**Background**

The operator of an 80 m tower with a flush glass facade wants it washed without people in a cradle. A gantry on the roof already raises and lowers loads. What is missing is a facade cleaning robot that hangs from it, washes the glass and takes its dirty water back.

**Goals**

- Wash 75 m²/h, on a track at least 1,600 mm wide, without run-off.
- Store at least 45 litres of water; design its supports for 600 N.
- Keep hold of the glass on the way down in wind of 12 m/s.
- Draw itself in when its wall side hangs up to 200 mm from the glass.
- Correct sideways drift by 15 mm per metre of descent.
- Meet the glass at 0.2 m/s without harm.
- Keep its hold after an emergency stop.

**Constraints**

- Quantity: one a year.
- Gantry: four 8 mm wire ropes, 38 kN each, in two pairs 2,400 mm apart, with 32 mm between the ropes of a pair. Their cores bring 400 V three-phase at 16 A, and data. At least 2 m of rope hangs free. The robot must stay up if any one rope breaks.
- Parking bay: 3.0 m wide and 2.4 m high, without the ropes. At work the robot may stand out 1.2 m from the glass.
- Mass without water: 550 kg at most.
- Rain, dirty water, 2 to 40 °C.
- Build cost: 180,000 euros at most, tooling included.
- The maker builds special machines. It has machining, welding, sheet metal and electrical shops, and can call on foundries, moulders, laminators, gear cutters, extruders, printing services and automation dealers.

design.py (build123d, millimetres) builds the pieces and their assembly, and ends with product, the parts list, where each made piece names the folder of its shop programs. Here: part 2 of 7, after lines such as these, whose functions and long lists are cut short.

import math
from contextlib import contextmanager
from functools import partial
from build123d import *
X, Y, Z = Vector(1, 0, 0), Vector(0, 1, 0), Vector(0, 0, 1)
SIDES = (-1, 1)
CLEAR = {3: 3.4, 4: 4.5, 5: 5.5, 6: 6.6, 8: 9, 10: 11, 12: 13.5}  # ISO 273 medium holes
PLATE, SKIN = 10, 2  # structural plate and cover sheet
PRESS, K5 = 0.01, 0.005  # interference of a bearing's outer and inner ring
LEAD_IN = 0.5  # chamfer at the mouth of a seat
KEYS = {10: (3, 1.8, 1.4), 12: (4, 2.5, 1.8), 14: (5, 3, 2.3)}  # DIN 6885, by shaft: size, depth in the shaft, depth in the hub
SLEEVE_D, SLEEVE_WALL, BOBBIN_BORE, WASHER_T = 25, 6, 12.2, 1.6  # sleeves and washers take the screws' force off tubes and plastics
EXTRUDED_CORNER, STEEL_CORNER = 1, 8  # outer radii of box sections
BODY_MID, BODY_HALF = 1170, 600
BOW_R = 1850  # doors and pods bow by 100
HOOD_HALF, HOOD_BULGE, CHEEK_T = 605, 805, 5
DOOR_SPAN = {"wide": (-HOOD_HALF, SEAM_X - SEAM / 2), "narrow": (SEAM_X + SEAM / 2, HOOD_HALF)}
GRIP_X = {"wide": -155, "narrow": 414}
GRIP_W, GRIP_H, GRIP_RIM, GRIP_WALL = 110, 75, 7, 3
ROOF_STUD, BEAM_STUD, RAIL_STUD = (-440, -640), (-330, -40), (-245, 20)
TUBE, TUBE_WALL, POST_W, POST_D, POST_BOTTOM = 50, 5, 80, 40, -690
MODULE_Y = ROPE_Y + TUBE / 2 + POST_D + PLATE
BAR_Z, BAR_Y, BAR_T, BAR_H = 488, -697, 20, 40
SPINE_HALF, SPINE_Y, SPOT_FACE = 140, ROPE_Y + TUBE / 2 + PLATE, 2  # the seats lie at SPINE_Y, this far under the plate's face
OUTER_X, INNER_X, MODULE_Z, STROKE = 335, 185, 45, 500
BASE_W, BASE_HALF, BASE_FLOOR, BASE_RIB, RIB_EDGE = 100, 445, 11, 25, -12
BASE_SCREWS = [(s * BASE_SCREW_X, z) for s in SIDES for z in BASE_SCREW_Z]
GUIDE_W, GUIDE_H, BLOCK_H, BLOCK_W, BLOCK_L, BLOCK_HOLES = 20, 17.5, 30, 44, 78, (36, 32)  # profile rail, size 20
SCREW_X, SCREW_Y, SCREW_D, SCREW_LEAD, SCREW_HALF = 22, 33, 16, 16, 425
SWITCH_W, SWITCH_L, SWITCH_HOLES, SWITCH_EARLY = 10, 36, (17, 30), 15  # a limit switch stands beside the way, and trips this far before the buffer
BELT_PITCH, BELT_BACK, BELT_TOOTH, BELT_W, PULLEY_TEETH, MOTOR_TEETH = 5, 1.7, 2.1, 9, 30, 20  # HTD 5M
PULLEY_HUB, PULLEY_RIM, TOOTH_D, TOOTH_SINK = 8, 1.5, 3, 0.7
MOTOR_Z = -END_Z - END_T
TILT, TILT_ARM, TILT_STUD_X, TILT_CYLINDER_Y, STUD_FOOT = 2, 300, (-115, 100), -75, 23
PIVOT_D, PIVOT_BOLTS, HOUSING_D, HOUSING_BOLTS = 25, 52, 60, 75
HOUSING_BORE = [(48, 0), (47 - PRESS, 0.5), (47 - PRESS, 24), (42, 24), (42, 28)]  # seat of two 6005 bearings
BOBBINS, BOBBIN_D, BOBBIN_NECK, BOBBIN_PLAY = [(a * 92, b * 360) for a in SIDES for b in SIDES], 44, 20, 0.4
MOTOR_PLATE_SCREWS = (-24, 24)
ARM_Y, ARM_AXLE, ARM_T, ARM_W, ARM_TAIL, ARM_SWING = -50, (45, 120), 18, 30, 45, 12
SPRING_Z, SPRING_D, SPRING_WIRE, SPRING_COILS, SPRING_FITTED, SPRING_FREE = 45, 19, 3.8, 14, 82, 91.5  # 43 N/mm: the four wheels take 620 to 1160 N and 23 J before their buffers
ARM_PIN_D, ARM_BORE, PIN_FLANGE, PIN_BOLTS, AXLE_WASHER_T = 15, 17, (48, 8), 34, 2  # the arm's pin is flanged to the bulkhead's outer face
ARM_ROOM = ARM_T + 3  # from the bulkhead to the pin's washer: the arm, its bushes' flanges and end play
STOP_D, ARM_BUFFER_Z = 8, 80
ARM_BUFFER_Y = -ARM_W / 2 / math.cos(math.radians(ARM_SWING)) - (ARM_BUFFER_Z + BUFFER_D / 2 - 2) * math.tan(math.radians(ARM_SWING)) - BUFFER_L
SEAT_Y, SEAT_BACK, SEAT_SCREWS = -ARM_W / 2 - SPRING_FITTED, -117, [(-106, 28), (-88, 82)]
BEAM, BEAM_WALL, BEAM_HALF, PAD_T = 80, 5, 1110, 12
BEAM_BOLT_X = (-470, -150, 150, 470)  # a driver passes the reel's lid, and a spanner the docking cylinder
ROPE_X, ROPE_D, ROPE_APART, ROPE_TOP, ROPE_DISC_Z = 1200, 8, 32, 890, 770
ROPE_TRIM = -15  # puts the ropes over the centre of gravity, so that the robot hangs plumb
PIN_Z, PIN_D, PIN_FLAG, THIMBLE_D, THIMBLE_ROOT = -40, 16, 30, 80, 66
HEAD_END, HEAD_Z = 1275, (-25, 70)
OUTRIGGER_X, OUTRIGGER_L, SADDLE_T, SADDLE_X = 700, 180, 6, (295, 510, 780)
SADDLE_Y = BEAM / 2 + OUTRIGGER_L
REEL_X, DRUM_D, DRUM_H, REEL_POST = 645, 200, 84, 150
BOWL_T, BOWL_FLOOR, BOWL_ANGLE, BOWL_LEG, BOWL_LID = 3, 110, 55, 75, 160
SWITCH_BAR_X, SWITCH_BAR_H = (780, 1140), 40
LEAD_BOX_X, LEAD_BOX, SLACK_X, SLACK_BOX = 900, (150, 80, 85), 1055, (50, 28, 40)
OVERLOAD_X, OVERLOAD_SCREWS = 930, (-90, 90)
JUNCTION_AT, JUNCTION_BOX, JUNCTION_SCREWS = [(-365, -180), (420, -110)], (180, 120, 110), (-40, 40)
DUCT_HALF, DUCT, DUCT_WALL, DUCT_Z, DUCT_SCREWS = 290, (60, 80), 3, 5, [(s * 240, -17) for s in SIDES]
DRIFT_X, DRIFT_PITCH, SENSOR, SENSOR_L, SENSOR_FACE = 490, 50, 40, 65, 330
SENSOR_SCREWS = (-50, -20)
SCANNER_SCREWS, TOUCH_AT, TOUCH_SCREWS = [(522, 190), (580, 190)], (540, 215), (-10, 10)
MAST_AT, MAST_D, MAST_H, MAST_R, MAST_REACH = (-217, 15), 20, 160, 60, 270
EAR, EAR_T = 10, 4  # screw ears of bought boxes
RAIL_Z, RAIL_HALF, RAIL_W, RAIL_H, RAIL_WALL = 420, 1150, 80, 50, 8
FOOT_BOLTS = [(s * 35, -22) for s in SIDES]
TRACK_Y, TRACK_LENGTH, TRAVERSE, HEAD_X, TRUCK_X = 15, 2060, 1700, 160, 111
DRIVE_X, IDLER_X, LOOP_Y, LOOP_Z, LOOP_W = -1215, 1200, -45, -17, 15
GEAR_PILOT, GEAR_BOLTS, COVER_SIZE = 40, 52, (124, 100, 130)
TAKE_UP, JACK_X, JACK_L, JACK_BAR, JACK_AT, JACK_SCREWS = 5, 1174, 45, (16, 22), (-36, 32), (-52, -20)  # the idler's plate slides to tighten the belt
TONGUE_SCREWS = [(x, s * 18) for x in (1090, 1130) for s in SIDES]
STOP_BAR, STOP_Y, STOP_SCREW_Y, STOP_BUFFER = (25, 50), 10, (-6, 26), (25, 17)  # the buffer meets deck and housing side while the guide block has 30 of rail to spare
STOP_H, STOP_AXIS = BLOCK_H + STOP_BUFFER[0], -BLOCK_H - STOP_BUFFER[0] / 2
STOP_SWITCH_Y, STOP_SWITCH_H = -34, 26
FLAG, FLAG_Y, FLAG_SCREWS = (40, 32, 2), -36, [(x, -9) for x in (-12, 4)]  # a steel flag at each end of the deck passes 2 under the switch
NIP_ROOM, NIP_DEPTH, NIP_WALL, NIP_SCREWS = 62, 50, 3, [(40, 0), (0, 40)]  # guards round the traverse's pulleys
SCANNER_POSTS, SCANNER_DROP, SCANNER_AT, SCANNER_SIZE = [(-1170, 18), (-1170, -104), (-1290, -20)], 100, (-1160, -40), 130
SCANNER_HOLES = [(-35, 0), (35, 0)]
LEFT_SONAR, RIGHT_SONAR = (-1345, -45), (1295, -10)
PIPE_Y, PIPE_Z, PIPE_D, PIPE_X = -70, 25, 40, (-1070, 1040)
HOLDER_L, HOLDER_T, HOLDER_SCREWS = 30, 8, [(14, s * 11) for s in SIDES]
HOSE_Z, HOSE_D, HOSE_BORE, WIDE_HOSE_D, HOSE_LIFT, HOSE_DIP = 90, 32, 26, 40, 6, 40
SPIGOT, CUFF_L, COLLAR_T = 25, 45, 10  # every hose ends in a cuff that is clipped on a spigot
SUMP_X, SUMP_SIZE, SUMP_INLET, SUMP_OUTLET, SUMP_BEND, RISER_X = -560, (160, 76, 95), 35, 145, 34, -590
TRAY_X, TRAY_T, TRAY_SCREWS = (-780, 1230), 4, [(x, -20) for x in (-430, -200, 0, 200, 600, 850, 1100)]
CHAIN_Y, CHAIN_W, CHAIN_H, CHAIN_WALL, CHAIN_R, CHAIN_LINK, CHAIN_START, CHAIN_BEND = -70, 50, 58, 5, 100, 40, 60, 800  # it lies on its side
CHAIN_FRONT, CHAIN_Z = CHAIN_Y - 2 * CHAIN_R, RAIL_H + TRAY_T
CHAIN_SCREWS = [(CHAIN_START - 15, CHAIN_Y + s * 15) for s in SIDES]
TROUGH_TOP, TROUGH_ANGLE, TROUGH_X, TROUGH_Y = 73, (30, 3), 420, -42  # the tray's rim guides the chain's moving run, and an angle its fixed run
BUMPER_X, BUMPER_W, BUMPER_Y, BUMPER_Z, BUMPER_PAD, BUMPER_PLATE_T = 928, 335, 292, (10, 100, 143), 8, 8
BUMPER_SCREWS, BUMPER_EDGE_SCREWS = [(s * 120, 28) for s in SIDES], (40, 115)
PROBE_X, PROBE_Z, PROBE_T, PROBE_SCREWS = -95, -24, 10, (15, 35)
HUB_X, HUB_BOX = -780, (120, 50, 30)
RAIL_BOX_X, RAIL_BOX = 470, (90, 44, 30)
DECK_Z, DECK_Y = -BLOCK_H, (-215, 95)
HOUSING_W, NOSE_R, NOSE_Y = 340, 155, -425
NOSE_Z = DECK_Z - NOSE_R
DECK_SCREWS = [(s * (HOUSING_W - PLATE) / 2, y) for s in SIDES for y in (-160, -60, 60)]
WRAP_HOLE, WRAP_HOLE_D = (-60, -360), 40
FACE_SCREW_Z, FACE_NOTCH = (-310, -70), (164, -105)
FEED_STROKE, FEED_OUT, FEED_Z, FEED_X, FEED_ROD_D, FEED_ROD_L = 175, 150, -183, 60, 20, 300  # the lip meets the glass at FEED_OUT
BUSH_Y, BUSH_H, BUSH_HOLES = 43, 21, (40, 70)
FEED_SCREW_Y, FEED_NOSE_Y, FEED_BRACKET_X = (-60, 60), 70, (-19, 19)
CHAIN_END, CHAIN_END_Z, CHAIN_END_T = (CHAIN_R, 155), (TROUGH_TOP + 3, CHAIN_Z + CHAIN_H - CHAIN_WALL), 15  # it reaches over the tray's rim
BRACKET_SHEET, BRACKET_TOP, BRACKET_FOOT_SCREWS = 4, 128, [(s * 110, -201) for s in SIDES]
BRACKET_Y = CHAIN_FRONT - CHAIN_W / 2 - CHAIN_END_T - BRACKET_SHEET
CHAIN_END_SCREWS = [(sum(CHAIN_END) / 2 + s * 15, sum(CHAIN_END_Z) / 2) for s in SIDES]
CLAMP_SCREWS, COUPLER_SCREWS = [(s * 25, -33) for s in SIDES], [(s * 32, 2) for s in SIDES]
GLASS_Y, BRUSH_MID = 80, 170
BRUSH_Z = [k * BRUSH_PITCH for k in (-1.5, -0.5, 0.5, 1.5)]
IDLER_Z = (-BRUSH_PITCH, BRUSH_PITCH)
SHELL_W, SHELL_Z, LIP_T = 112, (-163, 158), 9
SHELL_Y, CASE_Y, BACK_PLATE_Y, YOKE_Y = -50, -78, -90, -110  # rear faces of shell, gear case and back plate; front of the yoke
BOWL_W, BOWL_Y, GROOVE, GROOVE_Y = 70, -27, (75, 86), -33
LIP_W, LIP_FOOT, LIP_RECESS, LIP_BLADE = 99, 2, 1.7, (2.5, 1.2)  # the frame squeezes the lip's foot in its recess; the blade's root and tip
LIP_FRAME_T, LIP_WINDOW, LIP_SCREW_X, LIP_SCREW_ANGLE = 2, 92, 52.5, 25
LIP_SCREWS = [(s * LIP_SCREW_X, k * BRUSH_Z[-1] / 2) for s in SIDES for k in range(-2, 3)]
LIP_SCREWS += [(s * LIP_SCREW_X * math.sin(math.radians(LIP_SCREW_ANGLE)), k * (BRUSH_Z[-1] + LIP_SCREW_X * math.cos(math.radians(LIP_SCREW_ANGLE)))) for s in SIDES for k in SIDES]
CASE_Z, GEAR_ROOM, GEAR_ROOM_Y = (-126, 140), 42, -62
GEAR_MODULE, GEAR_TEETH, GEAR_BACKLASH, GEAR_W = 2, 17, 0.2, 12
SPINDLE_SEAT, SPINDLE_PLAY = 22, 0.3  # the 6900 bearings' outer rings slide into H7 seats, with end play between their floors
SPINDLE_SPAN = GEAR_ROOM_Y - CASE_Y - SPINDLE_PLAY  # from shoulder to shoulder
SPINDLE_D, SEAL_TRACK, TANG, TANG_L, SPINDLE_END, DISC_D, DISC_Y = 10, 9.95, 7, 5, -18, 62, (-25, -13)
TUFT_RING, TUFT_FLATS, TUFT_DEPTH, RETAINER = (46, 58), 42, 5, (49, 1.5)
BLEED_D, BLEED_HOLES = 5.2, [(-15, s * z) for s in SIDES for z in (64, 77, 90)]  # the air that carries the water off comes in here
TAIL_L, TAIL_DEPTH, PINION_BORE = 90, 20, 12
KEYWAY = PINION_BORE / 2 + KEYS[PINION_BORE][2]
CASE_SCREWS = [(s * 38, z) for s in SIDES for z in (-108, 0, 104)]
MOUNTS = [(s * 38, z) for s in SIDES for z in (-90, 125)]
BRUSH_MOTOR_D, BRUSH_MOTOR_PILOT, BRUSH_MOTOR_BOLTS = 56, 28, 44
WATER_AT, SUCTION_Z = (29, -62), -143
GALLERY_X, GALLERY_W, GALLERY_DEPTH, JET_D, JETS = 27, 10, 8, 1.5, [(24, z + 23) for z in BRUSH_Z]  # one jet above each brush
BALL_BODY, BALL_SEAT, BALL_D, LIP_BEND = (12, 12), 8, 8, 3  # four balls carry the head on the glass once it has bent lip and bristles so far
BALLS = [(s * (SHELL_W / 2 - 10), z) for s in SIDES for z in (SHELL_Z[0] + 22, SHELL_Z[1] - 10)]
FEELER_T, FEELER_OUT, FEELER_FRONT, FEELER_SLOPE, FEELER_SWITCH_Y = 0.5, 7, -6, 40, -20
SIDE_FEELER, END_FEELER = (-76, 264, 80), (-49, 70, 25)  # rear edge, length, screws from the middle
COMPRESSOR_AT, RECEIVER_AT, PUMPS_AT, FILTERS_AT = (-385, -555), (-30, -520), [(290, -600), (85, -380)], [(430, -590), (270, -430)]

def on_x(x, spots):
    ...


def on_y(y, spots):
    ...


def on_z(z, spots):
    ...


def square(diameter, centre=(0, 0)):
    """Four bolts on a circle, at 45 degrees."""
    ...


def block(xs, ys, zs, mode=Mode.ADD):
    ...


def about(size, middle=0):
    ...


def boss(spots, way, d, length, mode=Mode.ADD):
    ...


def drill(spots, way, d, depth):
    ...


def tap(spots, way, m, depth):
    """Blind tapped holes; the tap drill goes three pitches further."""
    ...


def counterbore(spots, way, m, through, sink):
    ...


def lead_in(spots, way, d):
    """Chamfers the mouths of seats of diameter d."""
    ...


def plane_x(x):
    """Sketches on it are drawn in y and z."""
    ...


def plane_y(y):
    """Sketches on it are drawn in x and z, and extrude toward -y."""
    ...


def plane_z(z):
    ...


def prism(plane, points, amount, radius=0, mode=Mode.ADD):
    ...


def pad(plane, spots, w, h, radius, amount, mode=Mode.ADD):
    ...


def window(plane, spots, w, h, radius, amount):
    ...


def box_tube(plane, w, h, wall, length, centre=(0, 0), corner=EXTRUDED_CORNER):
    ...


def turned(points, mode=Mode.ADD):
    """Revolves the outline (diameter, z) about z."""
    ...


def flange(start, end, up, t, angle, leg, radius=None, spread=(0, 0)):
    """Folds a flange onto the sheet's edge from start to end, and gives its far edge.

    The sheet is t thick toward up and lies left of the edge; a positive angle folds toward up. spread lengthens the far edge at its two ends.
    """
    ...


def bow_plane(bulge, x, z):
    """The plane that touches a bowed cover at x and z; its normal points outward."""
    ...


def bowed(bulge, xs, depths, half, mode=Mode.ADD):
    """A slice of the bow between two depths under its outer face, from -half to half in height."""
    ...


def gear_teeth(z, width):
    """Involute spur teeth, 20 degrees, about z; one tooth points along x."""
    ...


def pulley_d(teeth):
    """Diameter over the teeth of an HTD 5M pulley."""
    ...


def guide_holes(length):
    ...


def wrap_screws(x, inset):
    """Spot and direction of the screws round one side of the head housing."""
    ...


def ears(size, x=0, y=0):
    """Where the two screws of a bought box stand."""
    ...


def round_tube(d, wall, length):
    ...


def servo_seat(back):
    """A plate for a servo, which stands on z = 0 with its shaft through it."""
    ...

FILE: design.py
# Tilt

def make_tilt_plate():
    half, top = INNER_X + BASE_W / 2, -MOTOR_Z
    with BuildPart() as plate:
        prism(plane_y(0), [(-half, -top), (-130, -top), (-110, 25 - top), (110, 25 - top), (130, -top), (half, -top), (half, top), (-half, top)], PLATE, 5)
        window(plane_y(0), [(0, 185), (0, -160)], 220, 190, 30, PLATE)
        with BuildSketch(plane_y(0)) as slots:
            for x, z in BOBBINS:
                with Locations((x, z)):
                    SlotCenterToCenter(2 * math.hypot(x, z) * math.radians(TILT), BOBBIN_NECK + 1, rotation=math.degrees(math.atan2(z, x)) + 90)
        extrude(slots.sketch, PLATE, dir=-Y, mode=Mode.SUBTRACT)
        drill([(0, 0, 0)], -Y, 20, PLATE)  # pilot of the pivot shaft
        drill(on_y(0, [(s * INNER_X + x, z) for s in SIDES for x, z in BASE_SCREWS]), -Y, CLEAR[6], PLATE)
        drill(on_y(0, square(PIVOT_BOLTS)), -Y, 6, PLATE)
        drill([(TILT_STUD_X[1], 0, -TILT_ARM)], -Y, CLEAR[10], PLATE)
        tap([(x - SCREW_X, -PLATE / 2, top) for x in MOTOR_PLATE_SCREWS], -Z, 6, 13)
    return plate.part


def make_motor_plate():
    with BuildPart() as plate:
        servo_seat(-SCREW_Y - PLATE - 4)
        drill([(x, -SCREW_Y - PLATE / 2, 0) for x in MOTOR_PLATE_SCREWS], -Z, CLEAR[6], PLATE)
    return plate.part


def make_pivot_shaft():
    end = 2 * PLATE + 23.8
    with BuildPart() as shaft:
        turned([(0, -5), (18.9, -5), (19.9, -4.5), (19.9, 0), (70, 0), (70, PLATE), (31, PLATE), (31, 2 * PLATE), (PIVOT_D + K5, 2 * PLATE), (PIVOT_D + K5, end - 1), (PIVOT_D - 2, end), (0, end)])
        tap([(0, 0, end)], -Z, 8, 16)
        drill(on_z(0, square(PIVOT_BOLTS)), Z, CLEAR[6], PLATE)
    return shaft.part


def make_pivot_housing():
    with BuildPart() as housing:
        turned([(90, 0), (90, PLATE), (HOUSING_D, PLATE), (HOUSING_D, 27), (HOUSING_D - 2, 28), *reversed(HOUSING_BORE)])
        drill(on_z(0, square(HOUSING_BOLTS)), Z, CLEAR[6], PLATE)
    return housing.part


BOBBIN_L = MODULE_Y - SPINE_Y + BOBBIN_PLAY


def make_bobbin():
    shoulder = BOBBIN_L - PLATE - 2 * BOBBIN_PLAY
    with BuildPart() as bobbin:
        turned([(BOBBIN_BORE, 0), (BOBBIN_D, 0), (BOBBIN_D, shoulder), (BOBBIN_NECK, shoulder), (BOBBIN_NECK, BOBBIN_L - 0.5), (BOBBIN_NECK - 1, BOBBIN_L), (BOBBIN_BORE, BOBBIN_L)])
    return bobbin.part


def make_bobbin_cap():
    with BuildPart() as cap:
        turned([(BOBBIN_BORE, 0), (BOBBIN_D, 0), (BOBBIN_D, 5), (BOBBIN_D - 2, 6), (BOBBIN_BORE, 6)])
    return cap.part


def make_bobbin_sleeve():
    with BuildPart() as sleeve:
        round_tube(12, 1.5, BOBBIN_L + 6)
    return sleeve.part


def tilt_stud(seat):
    """A stud with an M10 foot and a journal for a cylinder's eye, from seat on."""
    turned([(0, -STUD_FOOT), (8.4, -STUD_FOOT), (10, 0.8 - STUD_FOOT), (10, -3), (7.7, -3), (7.7, 0), (22, 0), (22, seat), (9.95, seat), (9.95, seat + 14.2), (9.6, seat + 14.2), (9.6, seat + 15.5), (9.95, seat + 15.5), (9.95, seat + 17.5), (9, seat + 18), (0, seat + 18)])
    drill([(-11, 0, seat / 2)], X, 5, 22)  # for a tommy bar


ROD_STUD_SEAT, TAIL_STUD_SEAT = -TILT_CYLINDER_Y - PLATE - 7, -TILT_CYLINDER_Y - TUBE - 7


def make_rod_stud():
    with BuildPart() as stud:
        tilt_stud(ROD_STUD_SEAT)
    return stud.part


def make_tail_stud():
    with BuildPart() as stud:
        tilt_stud(TAIL_STUD_SEAT)
    return stud.part


# Fenders

def make_fender_arm():
    (y, z), half = ARM_AXLE, ARM_W / 2
    with BuildPart() as arm:
        prism(plane_x(-ARM_T / 2), [(-half, -ARM_TAIL), (half, -ARM_TAIL), (half, z - 55), (y + half, z - 10), (y + half, z + half), (y - 25, z + half), (-half, z - 20)], ARM_T, 7)
        drill([(-ARM_T / 2, 0, 0)], X, ARM_BORE, ARM_T)  # seat of the bushes
        drill([(-ARM_T / 2, y, z)], X, 10, ARM_T)
        tap([(0, -half, SPRING_Z)], Y, 6, 14)  # a screw's head centres each end of the spring
    return arm.part


def make_pivot_pin():
    """It passes the bulkhead, and its end sets the arm's play."""
    (flange_d, t), d, end = PIN_FLANGE, ARM_PIN_D - 0.04, PLATE + ARM_ROOM
    with BuildPart() as pin:
        turned([(0, -t), (flange_d - 1, -t), (flange_d, 0.5 - t), (flange_d, 0), (d, 0), (d, end - LEAD_IN), (d - 2 * LEAD_IN, end), (0, end)])
        tap([(0, 0, end)], -Z, 8, 15)
        drill(on_z(0, square(PIN_BOLTS)), -Z, CLEAR[6], t)
    return pin.part


def make_spring_seat():
    low, step, high = SPRING_Z - 28, SPRING_Z + 20, ARM_BUFFER_Z + 15
    with BuildPart() as seat:
        prism(plane_x(-PLATE), [(SEAT_BACK, low), (SEAT_Y, low), (SEAT_Y, step), (ARM_BUFFER_Y, step), (ARM_BUFFER_Y, high), (SEAT_BACK, high)], 2 * PLATE, 7)
        tap([(0, SEAT_Y, SPRING_Z)], -Y, 6, 14)
        tap([(0, ARM_BUFFER_Y, ARM_BUFFER_Z)], -Y, 4, 12)
        drill(on_x(-PLATE, SEAT_SCREWS), X, CLEAR[8], 2 * PLATE)
    return seat.part


def make_fender_spring():
    with BuildPart() as spring:
        round_tube(SPRING_D, SPRING_WIRE, SPRING_FITTED)
    return spring.part


# Top beam

def make_top_beam():
    with BuildPart() as beam:
        box_tube(plane_x(-BEAM_HALF), BEAM, BEAM, BEAM_WALL, 2 * BEAM_HALF, (0, -BEAM / 2), STEEL_CORNER)
        drill([(x, 0, 0) for x in BEAM_BOLT_X], -Z, SLEEVE_D, BEAM)
        drill(on_y(-BEAM / 2, DUCT_SCREWS), Y, 5, BEAM_WALL)
        drill(on_y(-BEAM / 2, [BEAM_STUD]), Y, 6, BEAM_WALL)
        drill([(s * REEL_X, 0, 0) for s in SIDES], -Z, 9, BEAM_WALL)  # room for the reel posts' studs
    return beam.part


def make_beam_sleeve():
    with BuildPart() as sleeve:
        round_tube(SLEEVE_D, SLEEVE_WALL, BEAM)
    return sleeve.part


def make_beam_pad():
    with BuildPart() as beam_pad:
        pad(plane_z(0), [(0, 0)], 60, TUBE, 3, PAD_T)
        drill([(0, 0, 0)], Z, CLEAR[12], PAD_T)
    return beam_pad.part


def make_outrigger():
    with BuildPart() as tube:
        box_tube(plane_y(OUTRIGGER_L / 2), BEAM, BEAM, BEAM_WALL, OUTRIGGER_L, (0, -BEAM / 2), STEEL_CORNER)
        drill([(0, 0, -BEAM)], Z, 12, BEAM_WALL)  # vent and drain
    return tube.part


def make_saddle():
    inner, step, outer = SADDLE_X
    under = -SADDLE_T / 2
    with BuildPart() as plate:
        prism(plane_z(under), [(inner, -SADDLE_Y), (outer, -SADDLE_Y), (outer, SADDLE_Y), (step, SADDLE_Y), (step, BEAM / 2), (inner, BEAM / 2)], SADDLE_T, 3)
        drill([(BEAM_BOLT_X[-1], 0, under)], Z, 44, SADDLE_T)
        drill([(abs(x), y, under) for x, y in JUNCTION_AT], Z, 30, SADDLE_T)
        drill([(abs(x) + d, y, under) for x, y in JUNCTION_AT for d in JUNCTION_SCREWS], Z, CLEAR[6], SADDLE_T)
        drill(on_z(under, SCANNER_SCREWS + [(REEL_X, 0)]), Z, 6, SADDLE_T)
        drill([(REEL_X - 30, 65, under)], Z, 12, SADDLE_T)  # drains the drum
    return plate.part


def make_reel_guard():
    half = (SADDLE_X[2] - SADDLE_X[1]) / 2
    with BuildPart() as guard:
        prism(plane_y(0), [(-half, -25), (half, -25), (half, 45), (58, 65), (58, 135), (-58, 135), (-58, 65), (-half, 45)], SADDLE_T, 3)
    return guard.part


def make_reel_drum():
    with BuildPart() as drum:
        round_tube(DRUM_D, BEAM_WALL, DRUM_H)
    return drum.part


def make_reel_bowl():
    half = BOWL_FLOOR * math.tan(math.radians(22.5)) - 1
    spread = BOWL_LEG * math.cos(math.radians(BOWL_ANGLE)) * math.tan(math.radians(22.5))
    with BuildPart() as bowl:
        with BuildSketch():
            RegularPolygon(BOWL_FLOOR, 8, major_radius=False, rotation=22.5)
            Circle(50, mode=Mode.SUBTRACT)
        extrude(amount=BOWL_T)
        for k in range(8):
            flange(*[Vector(BOWL_FLOOR, s * half, 0).rotate(Axis.Z, 45 * k) for s in SIDES], Z, BOWL_T, BOWL_ANGLE, BOWL_LEG, spread=(spread, spread))
    return bowl.part


def make_reel_lid():
    with BuildPart() as lid:
        with BuildSketch() as outline:
            RegularPolygon(BOWL_LID, 8, major_radius=False, rotation=22.5)
            fillet(outline.vertices(), 10)
            Circle(CLEAR[6] / 2, mode=Mode.SUBTRACT)
        extrude(amount=BOWL_T)
    return lid.part


def make_switch_bar():
    start, end = SWITCH_BAR_X
    with BuildPart() as bar:
        box_tube(plane_x(start), BEAM, SWITCH_BAR_H, BEAM_WALL, end - start, (0, SWITCH_BAR_H / 2), STEEL_CORNER)
        drill(on_z(SWITCH_BAR_H, ears(LEAD_BOX, LEAD_BOX_X) + [ear for s in SIDES for ear in ears(SLACK_BOX, SLACK_X, s * ROPE_APART / 2)]), -Z, 4, BEAM_WALL)
        for s in SIDES:
            drill([(OVERLOAD_X + x, s * BEAM / 2, SWITCH_BAR_H / 2) for x in OVERLOAD_SCREWS], Y * -s, 5, BEAM_WALL)
    return bar.part


def make_head_cheek():
    (low, high), end = HEAD_Z, HEAD_END - ROPE_X
    with BuildPart() as cheek:
        prism(plane_y(PLATE / 2), [(-140, -70), (-95, -70), (-70, low), (-30, low), (-20, PIN_Z - 24), (20, PIN_Z - 24), (30, low), (end, low), (end, high), (-70, high), (-90, 45), (-140, 45)], PLATE, 4)
        drill([(0, PLATE / 2, PIN_Z)], -Y, PIN_D + 0.5, PLATE)
        drill([(0, PLATE / 2, PIN_Z + PIN_FLAG)], -Y, 5, PLATE)
    return cheek.part


def make_head_cap():
    with BuildPart() as cap:
        pad(plane_x(0), [(0, sum(HEAD_Z) / 2)], BEAM + 2 * PLATE, HEAD_Z[1] - HEAD_Z[0], 3, SADDLE_T)
    return cap.part


def make_thimble():
    half, bore = BEAM / 2 - 0.5, PIN_D + 0.5
    grooves = [(d, ROPE_TRIM + s * ROPE_APART / 2 + z) for s in SIDES for d, z in ((THIMBLE_D, -4.5), (THIMBLE_ROOT, -4.5), (THIMBLE_ROOT, 4.5), (THIMBLE_D, 4.5))]
    with BuildPart() as thimble:
        turned([(bore, -half), (THIMBLE_D - 2, -half), (THIMBLE_D, 1 - half), *grooves, (THIMBLE_D, half - 1), (THIMBLE_D - 2, half), (bore, half)])
    return thimble.part


def make_sensor_mast():
    with BuildPart() as mast:
        with BuildLine(Plane.YZ) as path:
            FilletPolyline((0, 0), (0, MAST_H), (MAST_REACH - MAST_AT[1], MAST_H), radius=MAST_R)
        with BuildSketch():
            Circle(MAST_D / 2)
            Circle(MAST_D / 2 - 2, mode=Mode.SUBTRACT)
        sweep(path=path.wire())
    return mast.part


def make_sensor_tab():
    with BuildPart() as tab:
        pad(plane_z(0), [(0, -55)], SENSOR, 100, 3, SADDLE_T)
        drill([(0, y, 0) for y in SENSOR_SCREWS], Z, CLEAR[5], SADDLE_T)
    return tab.part


DRIFT_AT = [DRIFT_X + k * DRIFT_PITCH for k in (-1.5, -0.5, 0.5, 1.5)]


def make_scanner_plate():
    inner, outer, under = DRIFT_AT[0] - 25, DRIFT_AT[-1] + 35, -SADDLE_T / 2
    with BuildPart() as plate:
        prism(plane_z(under), [(SADDLE_X[1], 165), (outer, 165), (outer, SENSOR_FACE - 5), (inner, SENSOR_FACE - 5), (inner, SENSOR_FACE - SENSOR_L), (SADDLE_X[1], SENSOR_FACE - SENSOR_L)], SADDLE_T, 4)
        drill(on_z(under, SCANNER_SCREWS), Z, CLEAR[6], SADDLE_T)
        drill([(x, SENSOR_FACE + y, under) for x in DRIFT_AT for y in SENSOR_SCREWS] + [(TOUCH_AT[0] + x, TOUCH_AT[1], under) for x in TOUCH_SCREWS], Z, CLEAR[5], SADDLE_T)
    return plate.part


def make_cable_duct():
    with BuildPart() as duct:
        box_tube(plane_x(-DUCT_HALF), *DUCT, DUCT_WALL, 2 * DUCT_HALF, (-DUCT[0] / 2, DUCT_Z))
        drill(on_y(0, DUCT_SCREWS), -Y, CLEAR[5], DUCT_WALL)
        drill(on_y(-DUCT[0], DUCT_SCREWS), Y, 11, DUCT_WALL)  # lets screw and driver through
    return duct.part


# Bottom rail

PIPE_SCREWS = [(end + s * x, PIPE_Z + z) for s, end in zip(SIDES, PIPE_X) for x, z in HOLDER_SCREWS]
STOP_X, STOP_SWITCH_X = (TRAVERSE + HOUSING_W) / 2 + STOP_BUFFER[1], (TRAVERSE + HOUSING_W) / 2 - SWITCH_EARLY
STOP_SCREWS = [(STOP_X + STOP_BAR[0] / 2, y) for y in STOP_SCREW_Y]


def make_rail_beam():
    half = RAIL_W / 2
    with BuildPart() as beam:
        box_tube(plane_x(-RAIL_HALF), RAIL_W, RAIL_H, RAIL_WALL, 2 * RAIL_HALF, (0, RAIL_H / 2))
        drill([(s * OUTER_X + x, y, 0) for s in SIDES for x, y in FOOT_BOLTS], Z, CLEAR[8], RAIL_H)
        drill([(x, TRACK_Y, 0) for x in guide_holes(TRACK_LENGTH)], Z, 5, RAIL_WALL)
        drill([(s * x, y, 0) for s in SIDES for x, y in STOP_SCREWS], Z, 6, RAIL_WALL)
        drill([(s * x, y, 0) for s in SIDES for x, y in TONGUE_SCREWS], Z, CLEAR[6], RAIL_WALL)
        drill(on_z(RAIL_H, TRAY_SCREWS + ears(SUMP_SIZE, SUMP_X)), -Z, 5, RAIL_WALL)
        drill(on_z(RAIL_H, ears(HUB_BOX, HUB_X)), -Z, 4, RAIL_WALL)
        drill(on_z(RAIL_H, [RAIL_STUD]), -Z, 6, RAIL_WALL)
        drill(on_y(half, ears(RAIL_BOX, RAIL_BOX_X, RAIL_H / 2)), -Y, 4, RAIL_WALL)
        tap([(s * (STOP_SWITCH_X - x), STOP_SWITCH_Y, 0) for s in SIDES for x in SWITCH_HOLES], Z, 3, 7)
        drill(on_y(-half, PIPE_SCREWS), Y, 5, RAIL_WALL)
        drill([(s * BUMPER_X + x, half, z) for s in SIDES for x, z in BUMPER_SCREWS] + [(PROBE_X, half, z) for z in PROBE_SCREWS], -Y, 6, RAIL_WALL)
    return beam.part


def end_plate(s, length, ys):
    """The plate at the end s of the rail, with the tongue that lies in the tube. Its origin is at the tube's end."""
    tongue, gap = RAIL_W / 2 - RAIL_WALL - 0.5, s * (TAKE_UP + 1)
    prism(plane_z(0), [(-s * 80, -tongue), (gap, -tongue), (gap, ys[0]), (s * length, ys[0]), (s * length, ys[1]), (s * 20, ys[1]), (s * 20, tongue), (-s * 80, tongue)], PLATE)


COVER_SCREWS = [(DRIVE_X, LOOP_Y + s * (COVER_SIZE[1] / 2 + 7)) for s in SIDES]


def make_drive_plate():
    with BuildPart() as plate:
        end_plate(-1, 155, (-116, 34))
        with Locations((RAIL_HALF, 0, 0)):
            drill([(DRIVE_X, LOOP_Y, 0)], Z, GEAR_PILOT + 0.4, PLATE)
            drill(on_z(0, square(GEAR_BOLTS, (DRIVE_X, LOOP_Y))), Z, CLEAR[5], PLATE)
            drill(on_z(0, COVER_SCREWS + [(DRIVE_X - x, LOOP_Y - y) for x, y in NIP_SCREWS]), Z, 5, PLATE)
            drill(on_z(0, SCANNER_POSTS + [(-x, y) for x, y in TONGUE_SCREWS]), Z, 6, PLATE)
    return plate.part


def make_idler_plate():
    with BuildPart() as plate:
        end_plate(1, 175, (-70, 22))
        with Locations((-RAIL_HALF, 0, 0)):
            drill([(IDLER_X, LOOP_Y, 0)], Z, 10, PLATE)
            drill([(IDLER_X + x, LOOP_Y + y, 0) for x, y in NIP_SCREWS], Z, 5, PLATE)
            drill(on_z(0, [RIGHT_SONAR]), Z, 30.5, PLATE)
            drill([(JACK_X, y, 0) for y in JACK_SCREWS], Z, CLEAR[5], PLATE)
        window(plane_z(0), [(x - RAIL_HALF, y) for x, y in TONGUE_SCREWS], 2 * TAKE_UP + PLATE, PLATE, 4, PLATE)
    return plate.part


TONGUE_MID = sum(x for x, y in TONGUE_SCREWS) / len(TONGUE_SCREWS)

def make_tongue_nut():
    with BuildPart() as plate:
        pad(plane_z(0), [(0, 0)], 60, 58, 4, RAIL_WALL)
        drill([(x - TONGUE_MID, y, 0) for x, y in TONGUE_SCREWS], Z, 6, RAIL_WALL)
    return plate.part


def make_jack_block():
    (w, h), (y, z) = JACK_BAR, JACK_AT
    with BuildPart() as bar:
        block(about(w), about(46, y), (0, h))
        drill([(-w / 2, y, z - RAIL_WALL - PLATE)], X, 6, w)
        tap([(0, y, 0) for y in JACK_SCREWS], Z, 5, 8)
    return bar.part


def make_motor_cover():
    w, d, h = COVER_SIZE
    with BuildPart() as cover:
        pad(plane_z(0), [(0, 0)], w, d, 6, h)
        fillet(cover.edges().group_by(Axis.Z)[-1], 4)
        pad(plane_z(0), [(0, 0)], 24, d + 28, 4, 5)
        window(plane_z(0), [(0, 0)], w - 6, d - 6, 3, h - 3)
        drill([(x - DRIVE_X, y - LOOP_Y, 0) for x, y in COVER_SCREWS], Z, CLEAR[5], 5)
        window(plane_x(w / 2 - 3), [(0, 0)], 20, 200, 9, 3)  # the motor's cable leaves here
    return cover.part


def make_pulley_guard():
    """The belt's two runs leave it by slots that no finger enters."""
    outer = NIP_ROOM + 2 * NIP_WALL
    with BuildPart() as guard:
        pad(plane_z(0), [(0, 0)], outer, outer, 6, -NIP_DEPTH - NIP_WALL)
        pad(plane_z(0), NIP_SCREWS, 18, 18, 4, -5)
        window(plane_z(0), [(0, 0)], NIP_ROOM, NIP_ROOM, 3, -NIP_DEPTH)
        for s in SIDES:
            block((-outer, 0), about(6, s * (pulley_d(PULLEY_TEETH) + BELT_BACK - BELT_TOOTH) / 2), (LOOP_Z - LOOP_W / 2 - 2 - RAIL_WALL, 0), Mode.SUBTRACT)
        drill(on_z(0, NIP_SCREWS), -Z, CLEAR[5], 5)
        drill([(0, 0, -NIP_DEPTH)], -Z, 5, NIP_WALL)  # drain
    return guard.part


def make_stop_block():
    t, w = STOP_BAR
    with BuildPart() as stop:
        block(about(t), about(w, STOP_Y), (-STOP_H, 0))
        drill([(0, y, 0) for y in STOP_SCREW_Y], -Z, CLEAR[6], STOP_H)
        drill([(-t / 2, STOP_Y, STOP_AXIS)], X, 6, t)
    return stop.part


def make_scanner_shelf():
    with BuildPart() as shelf, Locations((-SCANNER_AT[0], -SCANNER_AT[1], 0)):
        pad(plane_z(0), [(-78, -2)], 276, 150, 12, SADDLE_T)
        drill(on_z(0, SCANNER_POSTS + [(SCANNER_AT[0] + x, SCANNER_AT[1] + y) for x, y in SCANNER_HOLES]), Z, CLEAR[6], SADDLE_T)
        drill(on_z(0, [LEFT_SONAR]), Z, 30.5, SADDLE_T)
    return shelf.part


def make_conduit():
    """The right sonar's lead runs in it."""
    with BuildPart() as pipe:
        boss([(PIPE_X[0], 0, 0)], X, PIPE_D, PIPE_X[1] - PIPE_X[0])
        drill([(PIPE_X[0], 0, 0)], X, PIPE_D - 4, PIPE_X[1] - PIPE_X[0])
    return pipe.part


def make_conduit_holder():
    """Its origin is the middle of the conduit's right end."""
    rail, height = -RAIL_W / 2 - PIPE_Y, PIPE_D + 8
    with BuildPart() as holder:
        pad(plane_x(-HOLDER_L), [(0, 0)], height + 4, height, 12, HOLDER_L + 3)
        block((-HOLDER_L, HOLDER_SCREWS[0][0] + 10), (rail - HOLDER_T, rail), about(height - 6))
        drill([(0.3, 0, 0)], -X, PIPE_D + 0.4, HOLDER_L + 0.3)
        drill([(0, 0, 0)], X, 16, 3)  # the cap passes an M12 plug
        drill(on_y(rail, HOLDER_SCREWS), -Y, CLEAR[5], HOLDER_T)
    return holder.part


def make_sump():
    """One duct of even bore turns the flow up to the tank, so that neither water nor grit settles; the box round it is open below."""
    (w, d, h), x, z = SUMP_SIZE, RISER_X - SUMP_X, HOSE_Z - RAIL_H
    with BuildPart() as sump:
        pad(plane_z(0), [(0, 0)], w, d, 8, h)
        window(plane_z(0), [(0, 0)], w - 6, d - 6, 5, h - 3)
        pad(plane_z(0), [(0, 0)], w + 2 * EAR + 4, 24, 4, 5)
        with BuildLine() as path:
            FilletPolyline((SUMP_INLET, CHAIN_Y, z), (x, CHAIN_Y, z), (x, 0, z), (x, 0, SUMP_OUTLET), radius=SUMP_BEND)
        for size, mode in ((HOSE_D, Mode.ADD), (HOSE_BORE, Mode.SUBTRACT)):
            with BuildSketch(plane_x(SUMP_INLET)) as section, Locations((CHAIN_Y, z)):
                Circle(size / 2)
            sweep(section.sketch, path.wire(), mode=mode)
        drill(on_z(0, ears(SUMP_SIZE)), Z, CLEAR[5], 5)
    return sump.part


def make_chain_tray():
    """It carries both runs of the chain over the whole traverse, and its rim keeps the loop from opening."""
    (start, end), front, back, root, r = TRAY_X, CHAIN_FRONT - CHAIN_W / 2 - 1, -5, SUMP_X + 100, TRAY_T + 1
    notches = [corner for x in (OUTER_X, -OUTER_X) for corner in ((x + 65, back), (x + 65, -43), (x - 65, -43), (x - 65, back))]
    with BuildPart() as tray:
        prism(plane_z(0), [(start, front), (end, front), (end, back), *notches, (root, back), (root, -100), (root - 140, front + 66), (start, front + 66)], TRAY_T)
        flange((start, front, 0), (end, front, 0), Z, TRAY_T, 90, TROUGH_TOP - CHAIN_Z - r, radius=r)
        window(plane_z(0), [(x, CHAIN_Y - CHAIN_R) for x in (-300, -90, 120)], 140, 110, 20, TRAY_T)
        drill(on_z(0, TRAY_SCREWS + CHAIN_SCREWS), Z, CLEAR[5], TRAY_T)
    return tray.part


TROUGH_SCREWS = [(x, y) for x, y in TRAY_SCREWS if x > TROUGH_X]


def make_chain_guide():
    leg, t = TROUGH_ANGLE
    with BuildPart() as angle:
        prism(plane_x(TROUGH_X), [(0, 0), (leg, 0), (leg, t), (t, t), (t, leg), (0, leg)], TRAY_X[1] - TROUGH_X)
        drill([(x, y - TROUGH_Y, 0) for x, y in TROUGH_SCREWS], Z, CLEAR[5], t)
    return angle.part


def make_bumper_plate():
    half, low, high = BUMPER_W / 2 - SKIN, BUMPER_Z[0] + SKIN, BUMPER_Z[2] - 2
    with BuildPart() as plate:
        prism(plane_y(BUMPER_PLATE_T), [(4 - half, low), (half - 4, low), (half, low + 4), (half, high), (-half, high), (-half, low + 4)], BUMPER_PLATE_T)
        drill(on_y(0, BUMPER_SCREWS), Y, CLEAR[6], BUMPER_PLATE_T)
        for s in SIDES:
            tap([(s * half, BUMPER_PLATE_T / 2, z) for z in BUMPER_EDGE_SCREWS], X * -s, 4, 10)
    return plate.part


BUMPER_DEPTH = BUMPER_Y - RAIL_W / 2
BUMPER_SLOPE = math.degrees(math.atan2(BUMPER_Z[1] - BUMPER_Z[2], BUMPER_DEPTH))


def make_bumper_case():
    (bottom, low, high), half, end = BUMPER_Z, BUMPER_W / 2 - 2 * SKIN, BUMPER_DEPTH - 2 * SKIN
    with BuildPart() as case:
        block((-half, half), (0, end), (bottom, bottom + SKIN))
        flange((half, 0, bottom), (half, end - 1, bottom), Z, SKIN, 90, high - bottom)
        flange((-half, end - 1, bottom), (-half, 0, bottom), Z, SKIN, 90, high - bottom)
        prism(plane_x(-BUMPER_W), [(0, high), (BUMPER_DEPTH, low), (BUMPER_DEPTH, 2 * high), (0, 2 * high)], 2 * BUMPER_W, mode=Mode.SUBTRACT)
        flange((half - 1, end, bottom), (1 - half, end, bottom), Z, SKIN, 90, low - bottom - 2 * SKIN)
        drill([(-BUMPER_W / 2, BUMPER_PLATE_T / 2, z) for z in BUMPER_EDGE_SCREWS], X, CLEAR[4], BUMPER_W)
    return case.part


def make_bumper_lid():
    with BuildPart() as lid:
        block(about(BUMPER_W), (0, BUMPER_DEPTH + 3), (0, SKIN))
    return lid.part


def make_bumper_pad():
    with BuildPart() as foam:
        pad(plane_y(BUMPER_PAD), [(0, 0)], BUMPER_W - 14, BUMPER_Z[1] - BUMPER_Z[0] - 10, 4, BUMPER_PAD)
    return foam.part


def make_probe_arm():
    reach, bend = SENSOR_FACE - 5 - RAIL_W / 2, 3 * PROBE_T
    with BuildPart() as arm:
        block(about(SENSOR), (bend, reach), (PROBE_Z, PROBE_Z + PROBE_T))
        flange((-SENSOR / 2, bend, PROBE_Z), (SENSOR / 2, bend, PROBE_Z), Z, PROBE_T, 90, RAIL_H - 3 - PROBE_Z - bend, radius=2 * PROBE_T)
        drill([(0, 0, z) for z in PROBE_SCREWS], Y, CLEAR[6], PROBE_T)
        drill([(0, reach + 5 + y, PROBE_Z) for y in SENSOR_SCREWS], Z, CLEAR[5], PROBE_T)
    return arm.part


# Head carriage

DECK_BLOCK_SCREWS = [(s * TRUCK_X + a * BLOCK_HOLES[0] / 2, TRACK_Y + b * BLOCK_HOLES[1] / 2) for s in SIDES for a in SIDES for b in SIDES]
FLAG_X = (HOUSING_W - FLAG[0]) / 2
DECK_FLAG_SCREWS = [(s * (FLAG_X + x), FLAG_Y + y) for s in SIDES for x, y in FLAG_SCREWS]


def make_deck():
    with BuildPart() as deck:
        block(about(HOUSING_W), DECK_Y, (-PLATE, 0))
        drill(on_z(0, DECK_SCREWS + DECK_BLOCK_SCREWS), -Z, CLEAR[5], PLATE)
        drill(on_z(0, CLAMP_SCREWS + BRACKET_FOOT_SCREWS), -Z, 5, PLATE)
        drill(on_z(0, DECK_FLAG_SCREWS), -Z, 4, PLATE)
    return deck.part


def make_switch_flag():
    w, d, t = FLAG
    with BuildPart() as flag:
        pad(plane_z(-t / 2), [(0, 0)], w, d, 2, t)
        drill(on_z(-t / 2, FLAG_SCREWS), Z, CLEAR[4], t)
    return flag.part


FEED_PLATE_Z = FEED_Z + BUSH_H


def make_housing_side():
    r, back, under = NOSE_R - SKIN, DECK_Y[1] - SKIN, DECK_Z - PLATE
    with BuildPart() as side:
        with BuildSketch(plane_x(-PLATE / 2)):
            with BuildLine():
                Polyline((NOSE_Y, NOSE_Z - r), (back, NOSE_Z - r), (back, under), (DECK_Y[0] - 0.5, under), (DECK_Y[0] - 0.5, NOSE_Z + r), (NOSE_Y, NOSE_Z + r))
                ThreePointArc((NOSE_Y, NOSE_Z + r), (NOSE_Y - r, NOSE_Z), (NOSE_Y, NOSE_Z - r))
            make_face()
        extrude(amount=PLATE, dir=X)
        drill([(-PLATE / 2, y, FEED_PLATE_Z + PLATE / 2) for y in FEED_SCREW_Y], X, CLEAR[5], PLATE)
        tap([(0, y, under) for x, y in DECK_SCREWS if x > 0], -Z, 5, 12)
        tap([(0, back, z) for z in FACE_SCREW_Z], -Y, 4, 10)
        for spots, way in wrap_screws(0, SKIN):
            tap(spots, way, 4, 10)
    return side.part


def make_housing_wrap():
    half, bottom = HOUSING_W / 2, NOSE_Z - NOSE_R
    with BuildPart() as wrap:
        block((-half, half), (NOSE_Y, DECK_Y[1]), (bottom, bottom + SKIN))
        flange((-half, NOSE_Y, bottom), (half, NOSE_Y, bottom), Z, SKIN, 180, DECK_Y[0] - 0.5 - NOSE_Y, radius=NOSE_R - SKIN)
        for s in SIDES:
            for spots, way in wrap_screws(s * (half - PLATE / 2), -1):
                drill(spots, way, CLEAR[4], SKIN + 2)
        drill(on_z(DECK_Z, [WRAP_HOLE]), -Z, WRAP_HOLE_D, SKIN)
    return wrap.part


FACE_SCREWS = [(s * (HOUSING_W - PLATE) / 2, z) for s in SIDES for z in FACE_SCREW_Z]


def make_housing_face():
    half, notch, bottom, top = HOUSING_W / 2, FACE_NOTCH[0] / 2, NOSE_Z - NOSE_R + SKIN + 0.5, DECK_Z - PLATE - 0.5
    with BuildPart() as face:
        prism(plane_y(0), [(-half, bottom), (-notch, bottom), (-notch, FACE_NOTCH[1]), (notch, FACE_NOTCH[1]), (notch, bottom), (half, bottom), (half, top), (-half, top)], SKIN, 2)
        drill(on_y(0, FACE_SCREWS), -Y, CLEAR[4], SKIN)
    return face.part


BUSH_SCREWS = [(s * FEED_X + a * BUSH_HOLES[0] / 2, BUSH_Y + b * BUSH_HOLES[1] / 2) for s in SIDES for a in SIDES for b in SIDES]
FEED_BRACKET_SCREWS = [(x, FEED_NOSE_Y + PLATE / 2) for x in FEED_BRACKET_X]


def make_feed_plate():
    half = HOUSING_W / 2 - PLATE
    with BuildPart() as plate:
        block((-half, half), (-90, 90), (0, PLATE))
        window(plane_z(0), [(0, -45)], 220, 50, 15, PLATE)
        drill(on_z(0, BUSH_SCREWS), Z, CLEAR[6], PLATE)
        drill(on_z(0, FEED_BRACKET_SCREWS), Z, CLEAR[5], PLATE)
        for s in SIDES:
            tap([(s * half, y, PLATE / 2) for y in FEED_SCREW_Y], X * -s, 5, 12)
    return plate.part


def make_feed_bracket():
    with BuildPart() as bracket:
        block(about(52), (0, PLATE), (-20, BUSH_H))
        drill([(0, 0, 0)], Y, 22.5, PLATE)
        tap([(x, PLATE / 2, BUSH_H) for x in FEED_BRACKET_X], -Z, 5, 12)
    return bracket.part


def make_chain_bracket():
    """The hose passes its right window, the leads and tubes its left one."""
    t, r, half = BRACKET_SHEET, BRACKET_SHEET + 1, CHAIN_END[1]
    low = DECK_Z + t + r
    with BuildPart() as bracket:
        prism(plane_y(t), [(-half, low), (half, low), (half, BRACKET_TOP), (45 - half, BRACKET_TOP), (-half, 30)], t)
        flange((half, 0, low), (-half, 0, low), Y, t, 90, BRACKET_FOOT_SCREWS[0][1] + 12 - BRACKET_Y - t - r, radius=r)
        window(plane_y(t), [(x, HOSE_Z + HOSE_LIFT) for x in (WRAP_HOLE[0], 21)], 64, 46, 10, t)
        drill([(x, y - BRACKET_Y, DECK_Z) for x, y in BRACKET_FOOT_SCREWS], Z, CLEAR[5], t)
        drill(on_y(0, CHAIN_END_SCREWS), Y, CLEAR[5], t)
        drill(on_y(0, COUPLER_SCREWS), Y, 5, t)
    return bracket.part


CLAMP_RUN, CLAMP_SLIT, CLAMP_FLOOR = LOOP_Y + (pulley_d(PULLEY_TEETH) + BELT_BACK) / 2, BELT_BACK + 0.3, LOOP_Z - LOOP_W / 2 - 0.5 - DECK_Z
CLAMP_H, CLAMP_TEETH = 20, [(k * BELT_PITCH, CLAMP_RUN - BELT_BACK / 2 - TOOTH_SINK) for k in range(-7, 8)]


def make_belt_clamp():
    with BuildPart() as clamp:
        pad(plane_z(0), [(0, -26)], 80, 30, 3, CLAMP_H)
        block(about(80), about(CLAMP_SLIT, CLAMP_RUN), (CLAMP_FLOOR, CLAMP_H), Mode.SUBTRACT)
        drill(on_z(CLAMP_H, CLAMP_TEETH), -Z, TOOTH_D, CLAMP_H - CLAMP_FLOOR)  # the belt's teeth lie in these
        counterbore(on_z(CLAMP_H, CLAMP_SCREWS), -Z, 5, CLAMP_H, 8)
    return clamp.part


HOSE_WAY = -Y.rotate(Axis.X, HOSE_DIP)
HOSE_TURN = Vector(CHAIN_END[0], CHAIN_FRONT - CHAIN_R, HOSE_Z + HOSE_LIFT)  # out of the chain, the hose turns level about this point, over the tray's rim, and then dips
HOSE_CREST = HOSE_TURN - (X + Z) * CHAIN_R
COLLAR = Plane(HOSE_CREST + Z.rotate(Axis.X, HOSE_DIP) * CHAIN_R + HOSE_WAY * CUFF_L, x_dir=X, z_dir=HOSE_WAY)


def make_hose_coupler():
    """It joins the chain's hose to the head's, and takes the pull of both."""
    spigot = COLLAR.origin - HOSE_WAY * SPIGOT
    with BuildPart() as coupler:
        pad(plane_y(BRACKET_Y), [(0, COUPLER_SCREWS[0][1])], 84, 36, 6, 6)
        block(about(36), (BRACKET_Y - 122, BRACKET_Y), (-14, 4))
        pad(COLLAR, [(0, -23)], 44, 90, 4, COLLAR_T)
        boss([spigot], HOSE_WAY, HOSE_D, 2 * SPIGOT + COLLAR_T)
        drill([spigot], HOSE_WAY, HOSE_BORE, 2 * SPIGOT + COLLAR_T)
        drill(on_y(BRACKET_Y, COUPLER_SCREWS), -Y, CLEAR[5], 6)
    return coupler.part


# Brush head

YOKE_AXIS = RAIL_Z + FEED_Z - BRUSH_MID
YOKE_SCREWS = [(s * FEED_X, YOKE_AXIS) for s in SIDES]


def make_yoke():
    low, high, half = MOUNTS[0][1] - 14, MOUNTS[1][1] + 14, MOUNTS[-1][0] + 14
    with BuildPart() as yoke:
        prism(plane_y(0), [(-half, low), (half, low), (half, 25), (FEED_X + 15, 50), (FEED_X + 15, 85), (half, high), (-half, high), (-FEED_X - 15, 85), (-FEED_X - 15, 50), (-half, 25)], PLATE, 6)
        drill([(0, 0, 0)], -Y, BRUSH_MOTOR_D + 8, PLATE)
        drill(on_y(0, YOKE_SCREWS), -Y, CLEAR[8], PLATE)
        drill(on_y(0, MOUNTS + [(0, YOKE_AXIS)]), -Y, CLEAR[6], PLATE)
        drill(on_y(0, [WATER_AT]), -Y, 22, PLATE)  # the drip valve floats in it
    return yoke.part


def brush_slot(y, width, amount, mode=Mode.SUBTRACT):
    """A slot round the row of brushes, from y toward the rear."""
    with BuildSketch(plane_y(y)) as slot:
        SlotCenterToCenter(BRUSH_Z[-1] - BRUSH_Z[0], width, rotation=90)
    extrude(slot.sketch, amount, dir=-Y, mode=mode)


def head_block(zs, front, back):
    pad(plane_y(front), [(0, sum(zs) / 2)], SHELL_W, zs[1] - zs[0], 10, front - back)


def make_head_shell():
    with BuildPart() as shell:
        head_block(SHELL_Z, -LIP_T, SHELL_Y)
        brush_slot(-LIP_T, LIP_W, LIP_RECESS)
        brush_slot(-LIP_T, GROOVE[1], -LIP_T - GROOVE_Y)  # suction groove
        brush_slot(-LIP_T, GROOVE[0], -LIP_T - GROOVE_Y, Mode.ADD)
        brush_slot(-LIP_T, BOWL_W, -LIP_T - BOWL_Y)
        spindles = [(0, SHELL_Y, z) for z in BRUSH_Z]
        drill(spindles, Y, 22, 7)  # seats of the lip seals
        lead_in(spindles, Y, 22)
        drill(spindles, Y, SPINDLE_D + 2, BOWL_Y - SHELL_Y)
        drill([(0, SHELL_Y, SUCTION_Z)], Y, HOSE_D + 0.1, TAIL_DEPTH)
        with BuildSketch(plane_y(SHELL_Y)) as gallery, Locations((GALLERY_X, (JETS[0][1] + JETS[-1][1]) / 2)):  # the gear case covers it
            SlotCenterToCenter(JETS[-1][1] - JETS[0][1], GALLERY_W, rotation=90)
        extrude(gallery.sketch, GALLERY_DEPTH, dir=Y, mode=Mode.SUBTRACT)
        drill(on_y(SHELL_Y, JETS), Y, JET_D, BOWL_Y - SHELL_Y)
        drill(on_y(-LIP_T, BALLS), -Y, BALL_BODY[0] + 0.1, BALL_SEAT)
        tap(on_y(-LIP_T, LIP_SCREWS), -Y, 3, 9)
        for s in SIDES:
            drill(on_x(s * SHELL_W / 2, BLEED_HOLES), X * -s, BLEED_D, (SHELL_W - GROOVE[1]) / 2 + 1)
        tap(on_y(SHELL_Y, CASE_SCREWS), Y, 5, 11.5)
        for z, way in zip(SHELL_Z, (Z, -Z)):
            tap([(s * END_FEELER[2], END_FEELER[0] + 5, z) for s in SIDES], way, 4, 11)
    return shell.part


def make_suction_lip():
    """A squeegee of solid EPDM, 50 Shore A, whose blade flips over at each reversal. It is changed by taking off its frame."""
    back, (root, tip), inside = -LIP_T - LIP_RECESS, LIP_BLADE, GROOVE[1] / 2
    section = [(inside, back), (LIP_W / 2 - 0.1, back), (LIP_W / 2 - 0.1, back + LIP_FOOT), (inside + root, back + LIP_FOOT), (inside + (root + tip) / 2, 0), (inside + (root - tip) / 2, 0)]
    with BuildPart() as lip:
        with BuildSketch(plane_z(BRUSH_Z[-1])) as outline:
            Polygon(*section, align=None)
        revolve(outline.sketch, Axis((0, 0, BRUSH_Z[-1]), -Y), 180)
        extrude(outline.sketch, BRUSH_Z[-1], dir=-Z)
        mirror(about=Plane.XY)
        mirror(about=Plane.YZ)
    return lip.part


def make_lip_frame():
    face = LIP_FRAME_T - LIP_T
    with BuildPart() as frame:
        head_block(SHELL_Z, face, -LIP_T)
        brush_slot(face, LIP_WINDOW, LIP_FRAME_T)
        drill(on_y(face, BALLS), -Y, BALL_BODY[0] + 0.5, LIP_FRAME_T)
        drill(on_y(face, LIP_SCREWS), -Y, CLEAR[3], LIP_FRAME_T)
    return frame.part


def make_suction_tail():
    with BuildPart() as tail:
        round_tube(HOSE_D, 2, TAIL_L)
    return tail.part


def make_gear_case():
    with BuildPart() as case:
        head_block(CASE_Z, SHELL_Y, CASE_Y)
        brush_slot(GEAR_ROOM_Y, GEAR_ROOM, GEAR_ROOM_Y - CASE_Y)  # gears and idler pins run in waterproof grease
        drill([(0, GEAR_ROOM_Y, z) for z in BRUSH_Z], Y, SPINDLE_SEAT, 6)  # seats of the 6900 bearings
        lead_in([(0, GEAR_ROOM_Y, z) for z in BRUSH_Z], Y, SPINDLE_SEAT)
        drill([(0, GEAR_ROOM_Y, z) for z in BRUSH_Z], Y, 18, SHELL_Y - GEAR_ROOM_Y)
        drill([(0, GEAR_ROOM_Y, z) for z in IDLER_Z], Y, 8, SHELL_Y - GEAR_ROOM_Y)
        lead_in([(0, SHELL_Y, z) for z in IDLER_Z], -Y, 8)
        drill(on_y(CASE_Y, CASE_SCREWS), Y, CLEAR[5], SHELL_Y - CASE_Y)
        drill(on_y(CASE_Y, [WATER_AT]), Y, 4.5, SHELL_Y - CASE_Y)
        for s in SIDES:
            tap([(s * SHELL_W / 2, SIDE_FEELER[0] + 5, sum(CASE_Z) / 2 + k * SIDE_FEELER[2]) for k in SIDES], X * -s, 4, 9)
    return case.part


def make_back_plate():
    t = CASE_Y - BACK_PLATE_Y
    with BuildPart() as plate:
        head_block(CASE_Z, CASE_Y, BACK_PLATE_Y)
        drill([(0, CASE_Y, z) for z in BRUSH_Z], -Y, SPINDLE_SEAT, 6)  # seats of the 6900 bearings
        lead_in([(0, CASE_Y, z) for z in BRUSH_Z], -Y, SPINDLE_SEAT)
        drill([(0, CASE_Y, z) for z in BRUSH_Z], -Y, 18, 8)
        drill([(0, CASE_Y, z) for z in IDLER_Z], -Y, 8.1, 7)
        drill([(0, CASE_Y, 0)], -Y, BRUSH_MOTOR_PILOT + 0.1, t)
        counterbore(on_y(CASE_Y, square(BRUSH_MOTOR_BOLTS)), -Y, 5, t, 5.5)
        drill(on_y(CASE_Y, CASE_SCREWS), -Y, CLEAR[5], t)
        drill(on_y(CASE_Y, MOUNTS), -Y, 6, t)
        drill(on_y(CASE_Y, [WATER_AT]), -Y, 8, t)  # M8 x 1, for the drip valve
    return plate.part


SPINDLE_L = SPINDLE_END - CASE_Y


def make_brush_spindle():
    """Its origin is the shoulder at the rear bearing; the gear is cut on it. The front bearing slips over the seal's track, and is pressed only on its own seat."""
    room, d = GEAR_ROOM_Y - CASE_Y, SPINDLE_D + K5
    with BuildPart() as spindle:
        turned([(0, -6), (SPINDLE_D - 1, -6), (d, -5.5), (d, 0), (13, 0), (13, SPINDLE_SPAN), (d, SPINDLE_SPAN), (d, room + 6), (SEAL_TRACK, room + 6.5), (SEAL_TRACK, SPINDLE_L - 0.5), (SPINDLE_D - 1, SPINDLE_L), (0, SPINDLE_L)])
        gear_teeth((room - GEAR_W) / 2, GEAR_W)
        for s in SIDES:
            block(about(2 * SPINDLE_D), (s * TANG / 2, s * SPINDLE_D), (SPINDLE_L - TANG_L, SPINDLE_L), Mode.SUBTRACT)
        tap([(0, 0, SPINDLE_L)], -Z, 4, 9)
    return spindle.part


IDLER_W = GEAR_ROOM_Y - CASE_Y - 0.4


def make_idler_gear():
    with BuildPart() as gear:
        gear_teeth(0, IDLER_W)
        drill([(0, 0, 0)], Z, 8.2, IDLER_W)
    return gear.part


def make_pinion():
    with BuildPart() as gear:
        gear_teeth(0, IDLER_W)
        drill([(0, 0, 0)], Z, PINION_BORE, IDLER_W)
        block((0, KEYWAY), about(KEYS[PINION_BORE][0]), (0, IDLER_W), Mode.SUBTRACT)
    return gear.part


DISC_T, DISC_SOCKET = DISC_Y[1] - DISC_Y[0], SPINDLE_END - DISC_Y[0]
DISC_PILOT = DISC_SOCKET - TANG_L + 0.3


def drive_flats(z, play, mode):
    """The disc's boss, whose two flats turn the bristle ring."""
    with BuildSketch(plane_z(z)) as outline:
        Circle((TUFT_RING[0] + play) / 2)
        Rectangle(TUFT_FLATS + play, DISC_D, mode=Mode.INTERSECT)
    extrude(outline.sketch, TUFT_DEPTH, mode=mode)


def make_brush_retainer():
    with BuildPart() as washer:
        boss([(0, 0, 0)], Z, *RETAINER)
        drill([(0, 0, 0)], Z, CLEAR[4], RETAINER[1])
    return washer.part


def make_brush_disc():
    with BuildPart() as disc:
        boss([(0, 0, 0)], Z, DISC_D, DISC_T)
        drill([(0, 0, DISC_T)], -Z, TUFT_RING[1], TUFT_DEPTH)
        drive_flats(DISC_T - TUFT_DEPTH, 0, Mode.ADD)
        with BuildSketch():
            SlotOverall(16, TANG + 0.1)
        extrude(amount=DISC_SOCKET, mode=Mode.SUBTRACT)
        drill([(0, 0, 0)], Z, SPINDLE_D + 0.1, DISC_PILOT)
        drill([(0, 0, 0)], Z, CLEAR[4], DISC_T)
    return disc.part


def feeler(rear, length, screw, foot):
    """A stepped leaf whose foot lies on z = 0; a window frame bends its blade onto the switch."""
    t, r, half = FEELER_T, 4 * FEELER_T, length / 2
    block((-half, half), (rear, rear + foot), (0, t))
    slope = math.radians(FEELER_SLOPE)
    ramp = (FEELER_OUT - t - (2 * r + t) * (1 - math.cos(slope))) / math.sin(slope)
    step = flange((half, rear + foot, 0), (-half, rear + foot, 0), Z, t, FEELER_SLOPE, ramp, r)
    flange(*step, t, -FEELER_SLOPE, FEELER_FRONT - step[0].Y - r * math.sin(slope), r)
    drill([(s * screw, rear + 5, 0) for s in SIDES], Z, CLEAR[4], t)


def make_side_feeler():
    with BuildPart() as strip:
        feeler(*SIDE_FEELER, 14)
    return strip.part


def make_end_feeler():
    with BuildPart() as strip:
        feeler(*END_FEELER, 12)
    return strip.part


# Covers

GRIP_TILT = math.asin(BAR_Z / (BOW_R - HOOD_BULGE - BAR_Y) / math.hypot(1, BAR_Z / (BOW_R - HOOD_BULGE - BAR_Y)))
GRIP_Z = BOW_R * math.sin(GRIP_TILT)


def door(which):
    bowed(HOOD_BULGE, DOOR_SPAN[which], (0, SKIN), BODY_HALF)
    for s in SIDES:
        window(bow_plane(HOOD_BULGE, GRIP_X[which], s * GRIP_Z).offset(-10), [(0, 0)], GRIP_W - 2 * GRIP_RIM + 1, GRIP_H - 2 * GRIP_RIM + 1, 5, 20)


def make_wide_door():
    with BuildPart() as skin:
        door("wide")
        window(bow_plane(HOOD_BULGE, COMPRESSOR_AT[0], -385).offset(-15), [(0, 0)], 170, 140, 30, 30)  # for the compressor's intake
    return skin.part


def make_narrow_door():
    with BuildPart() as skin:
        door("narrow")
    return skin.part
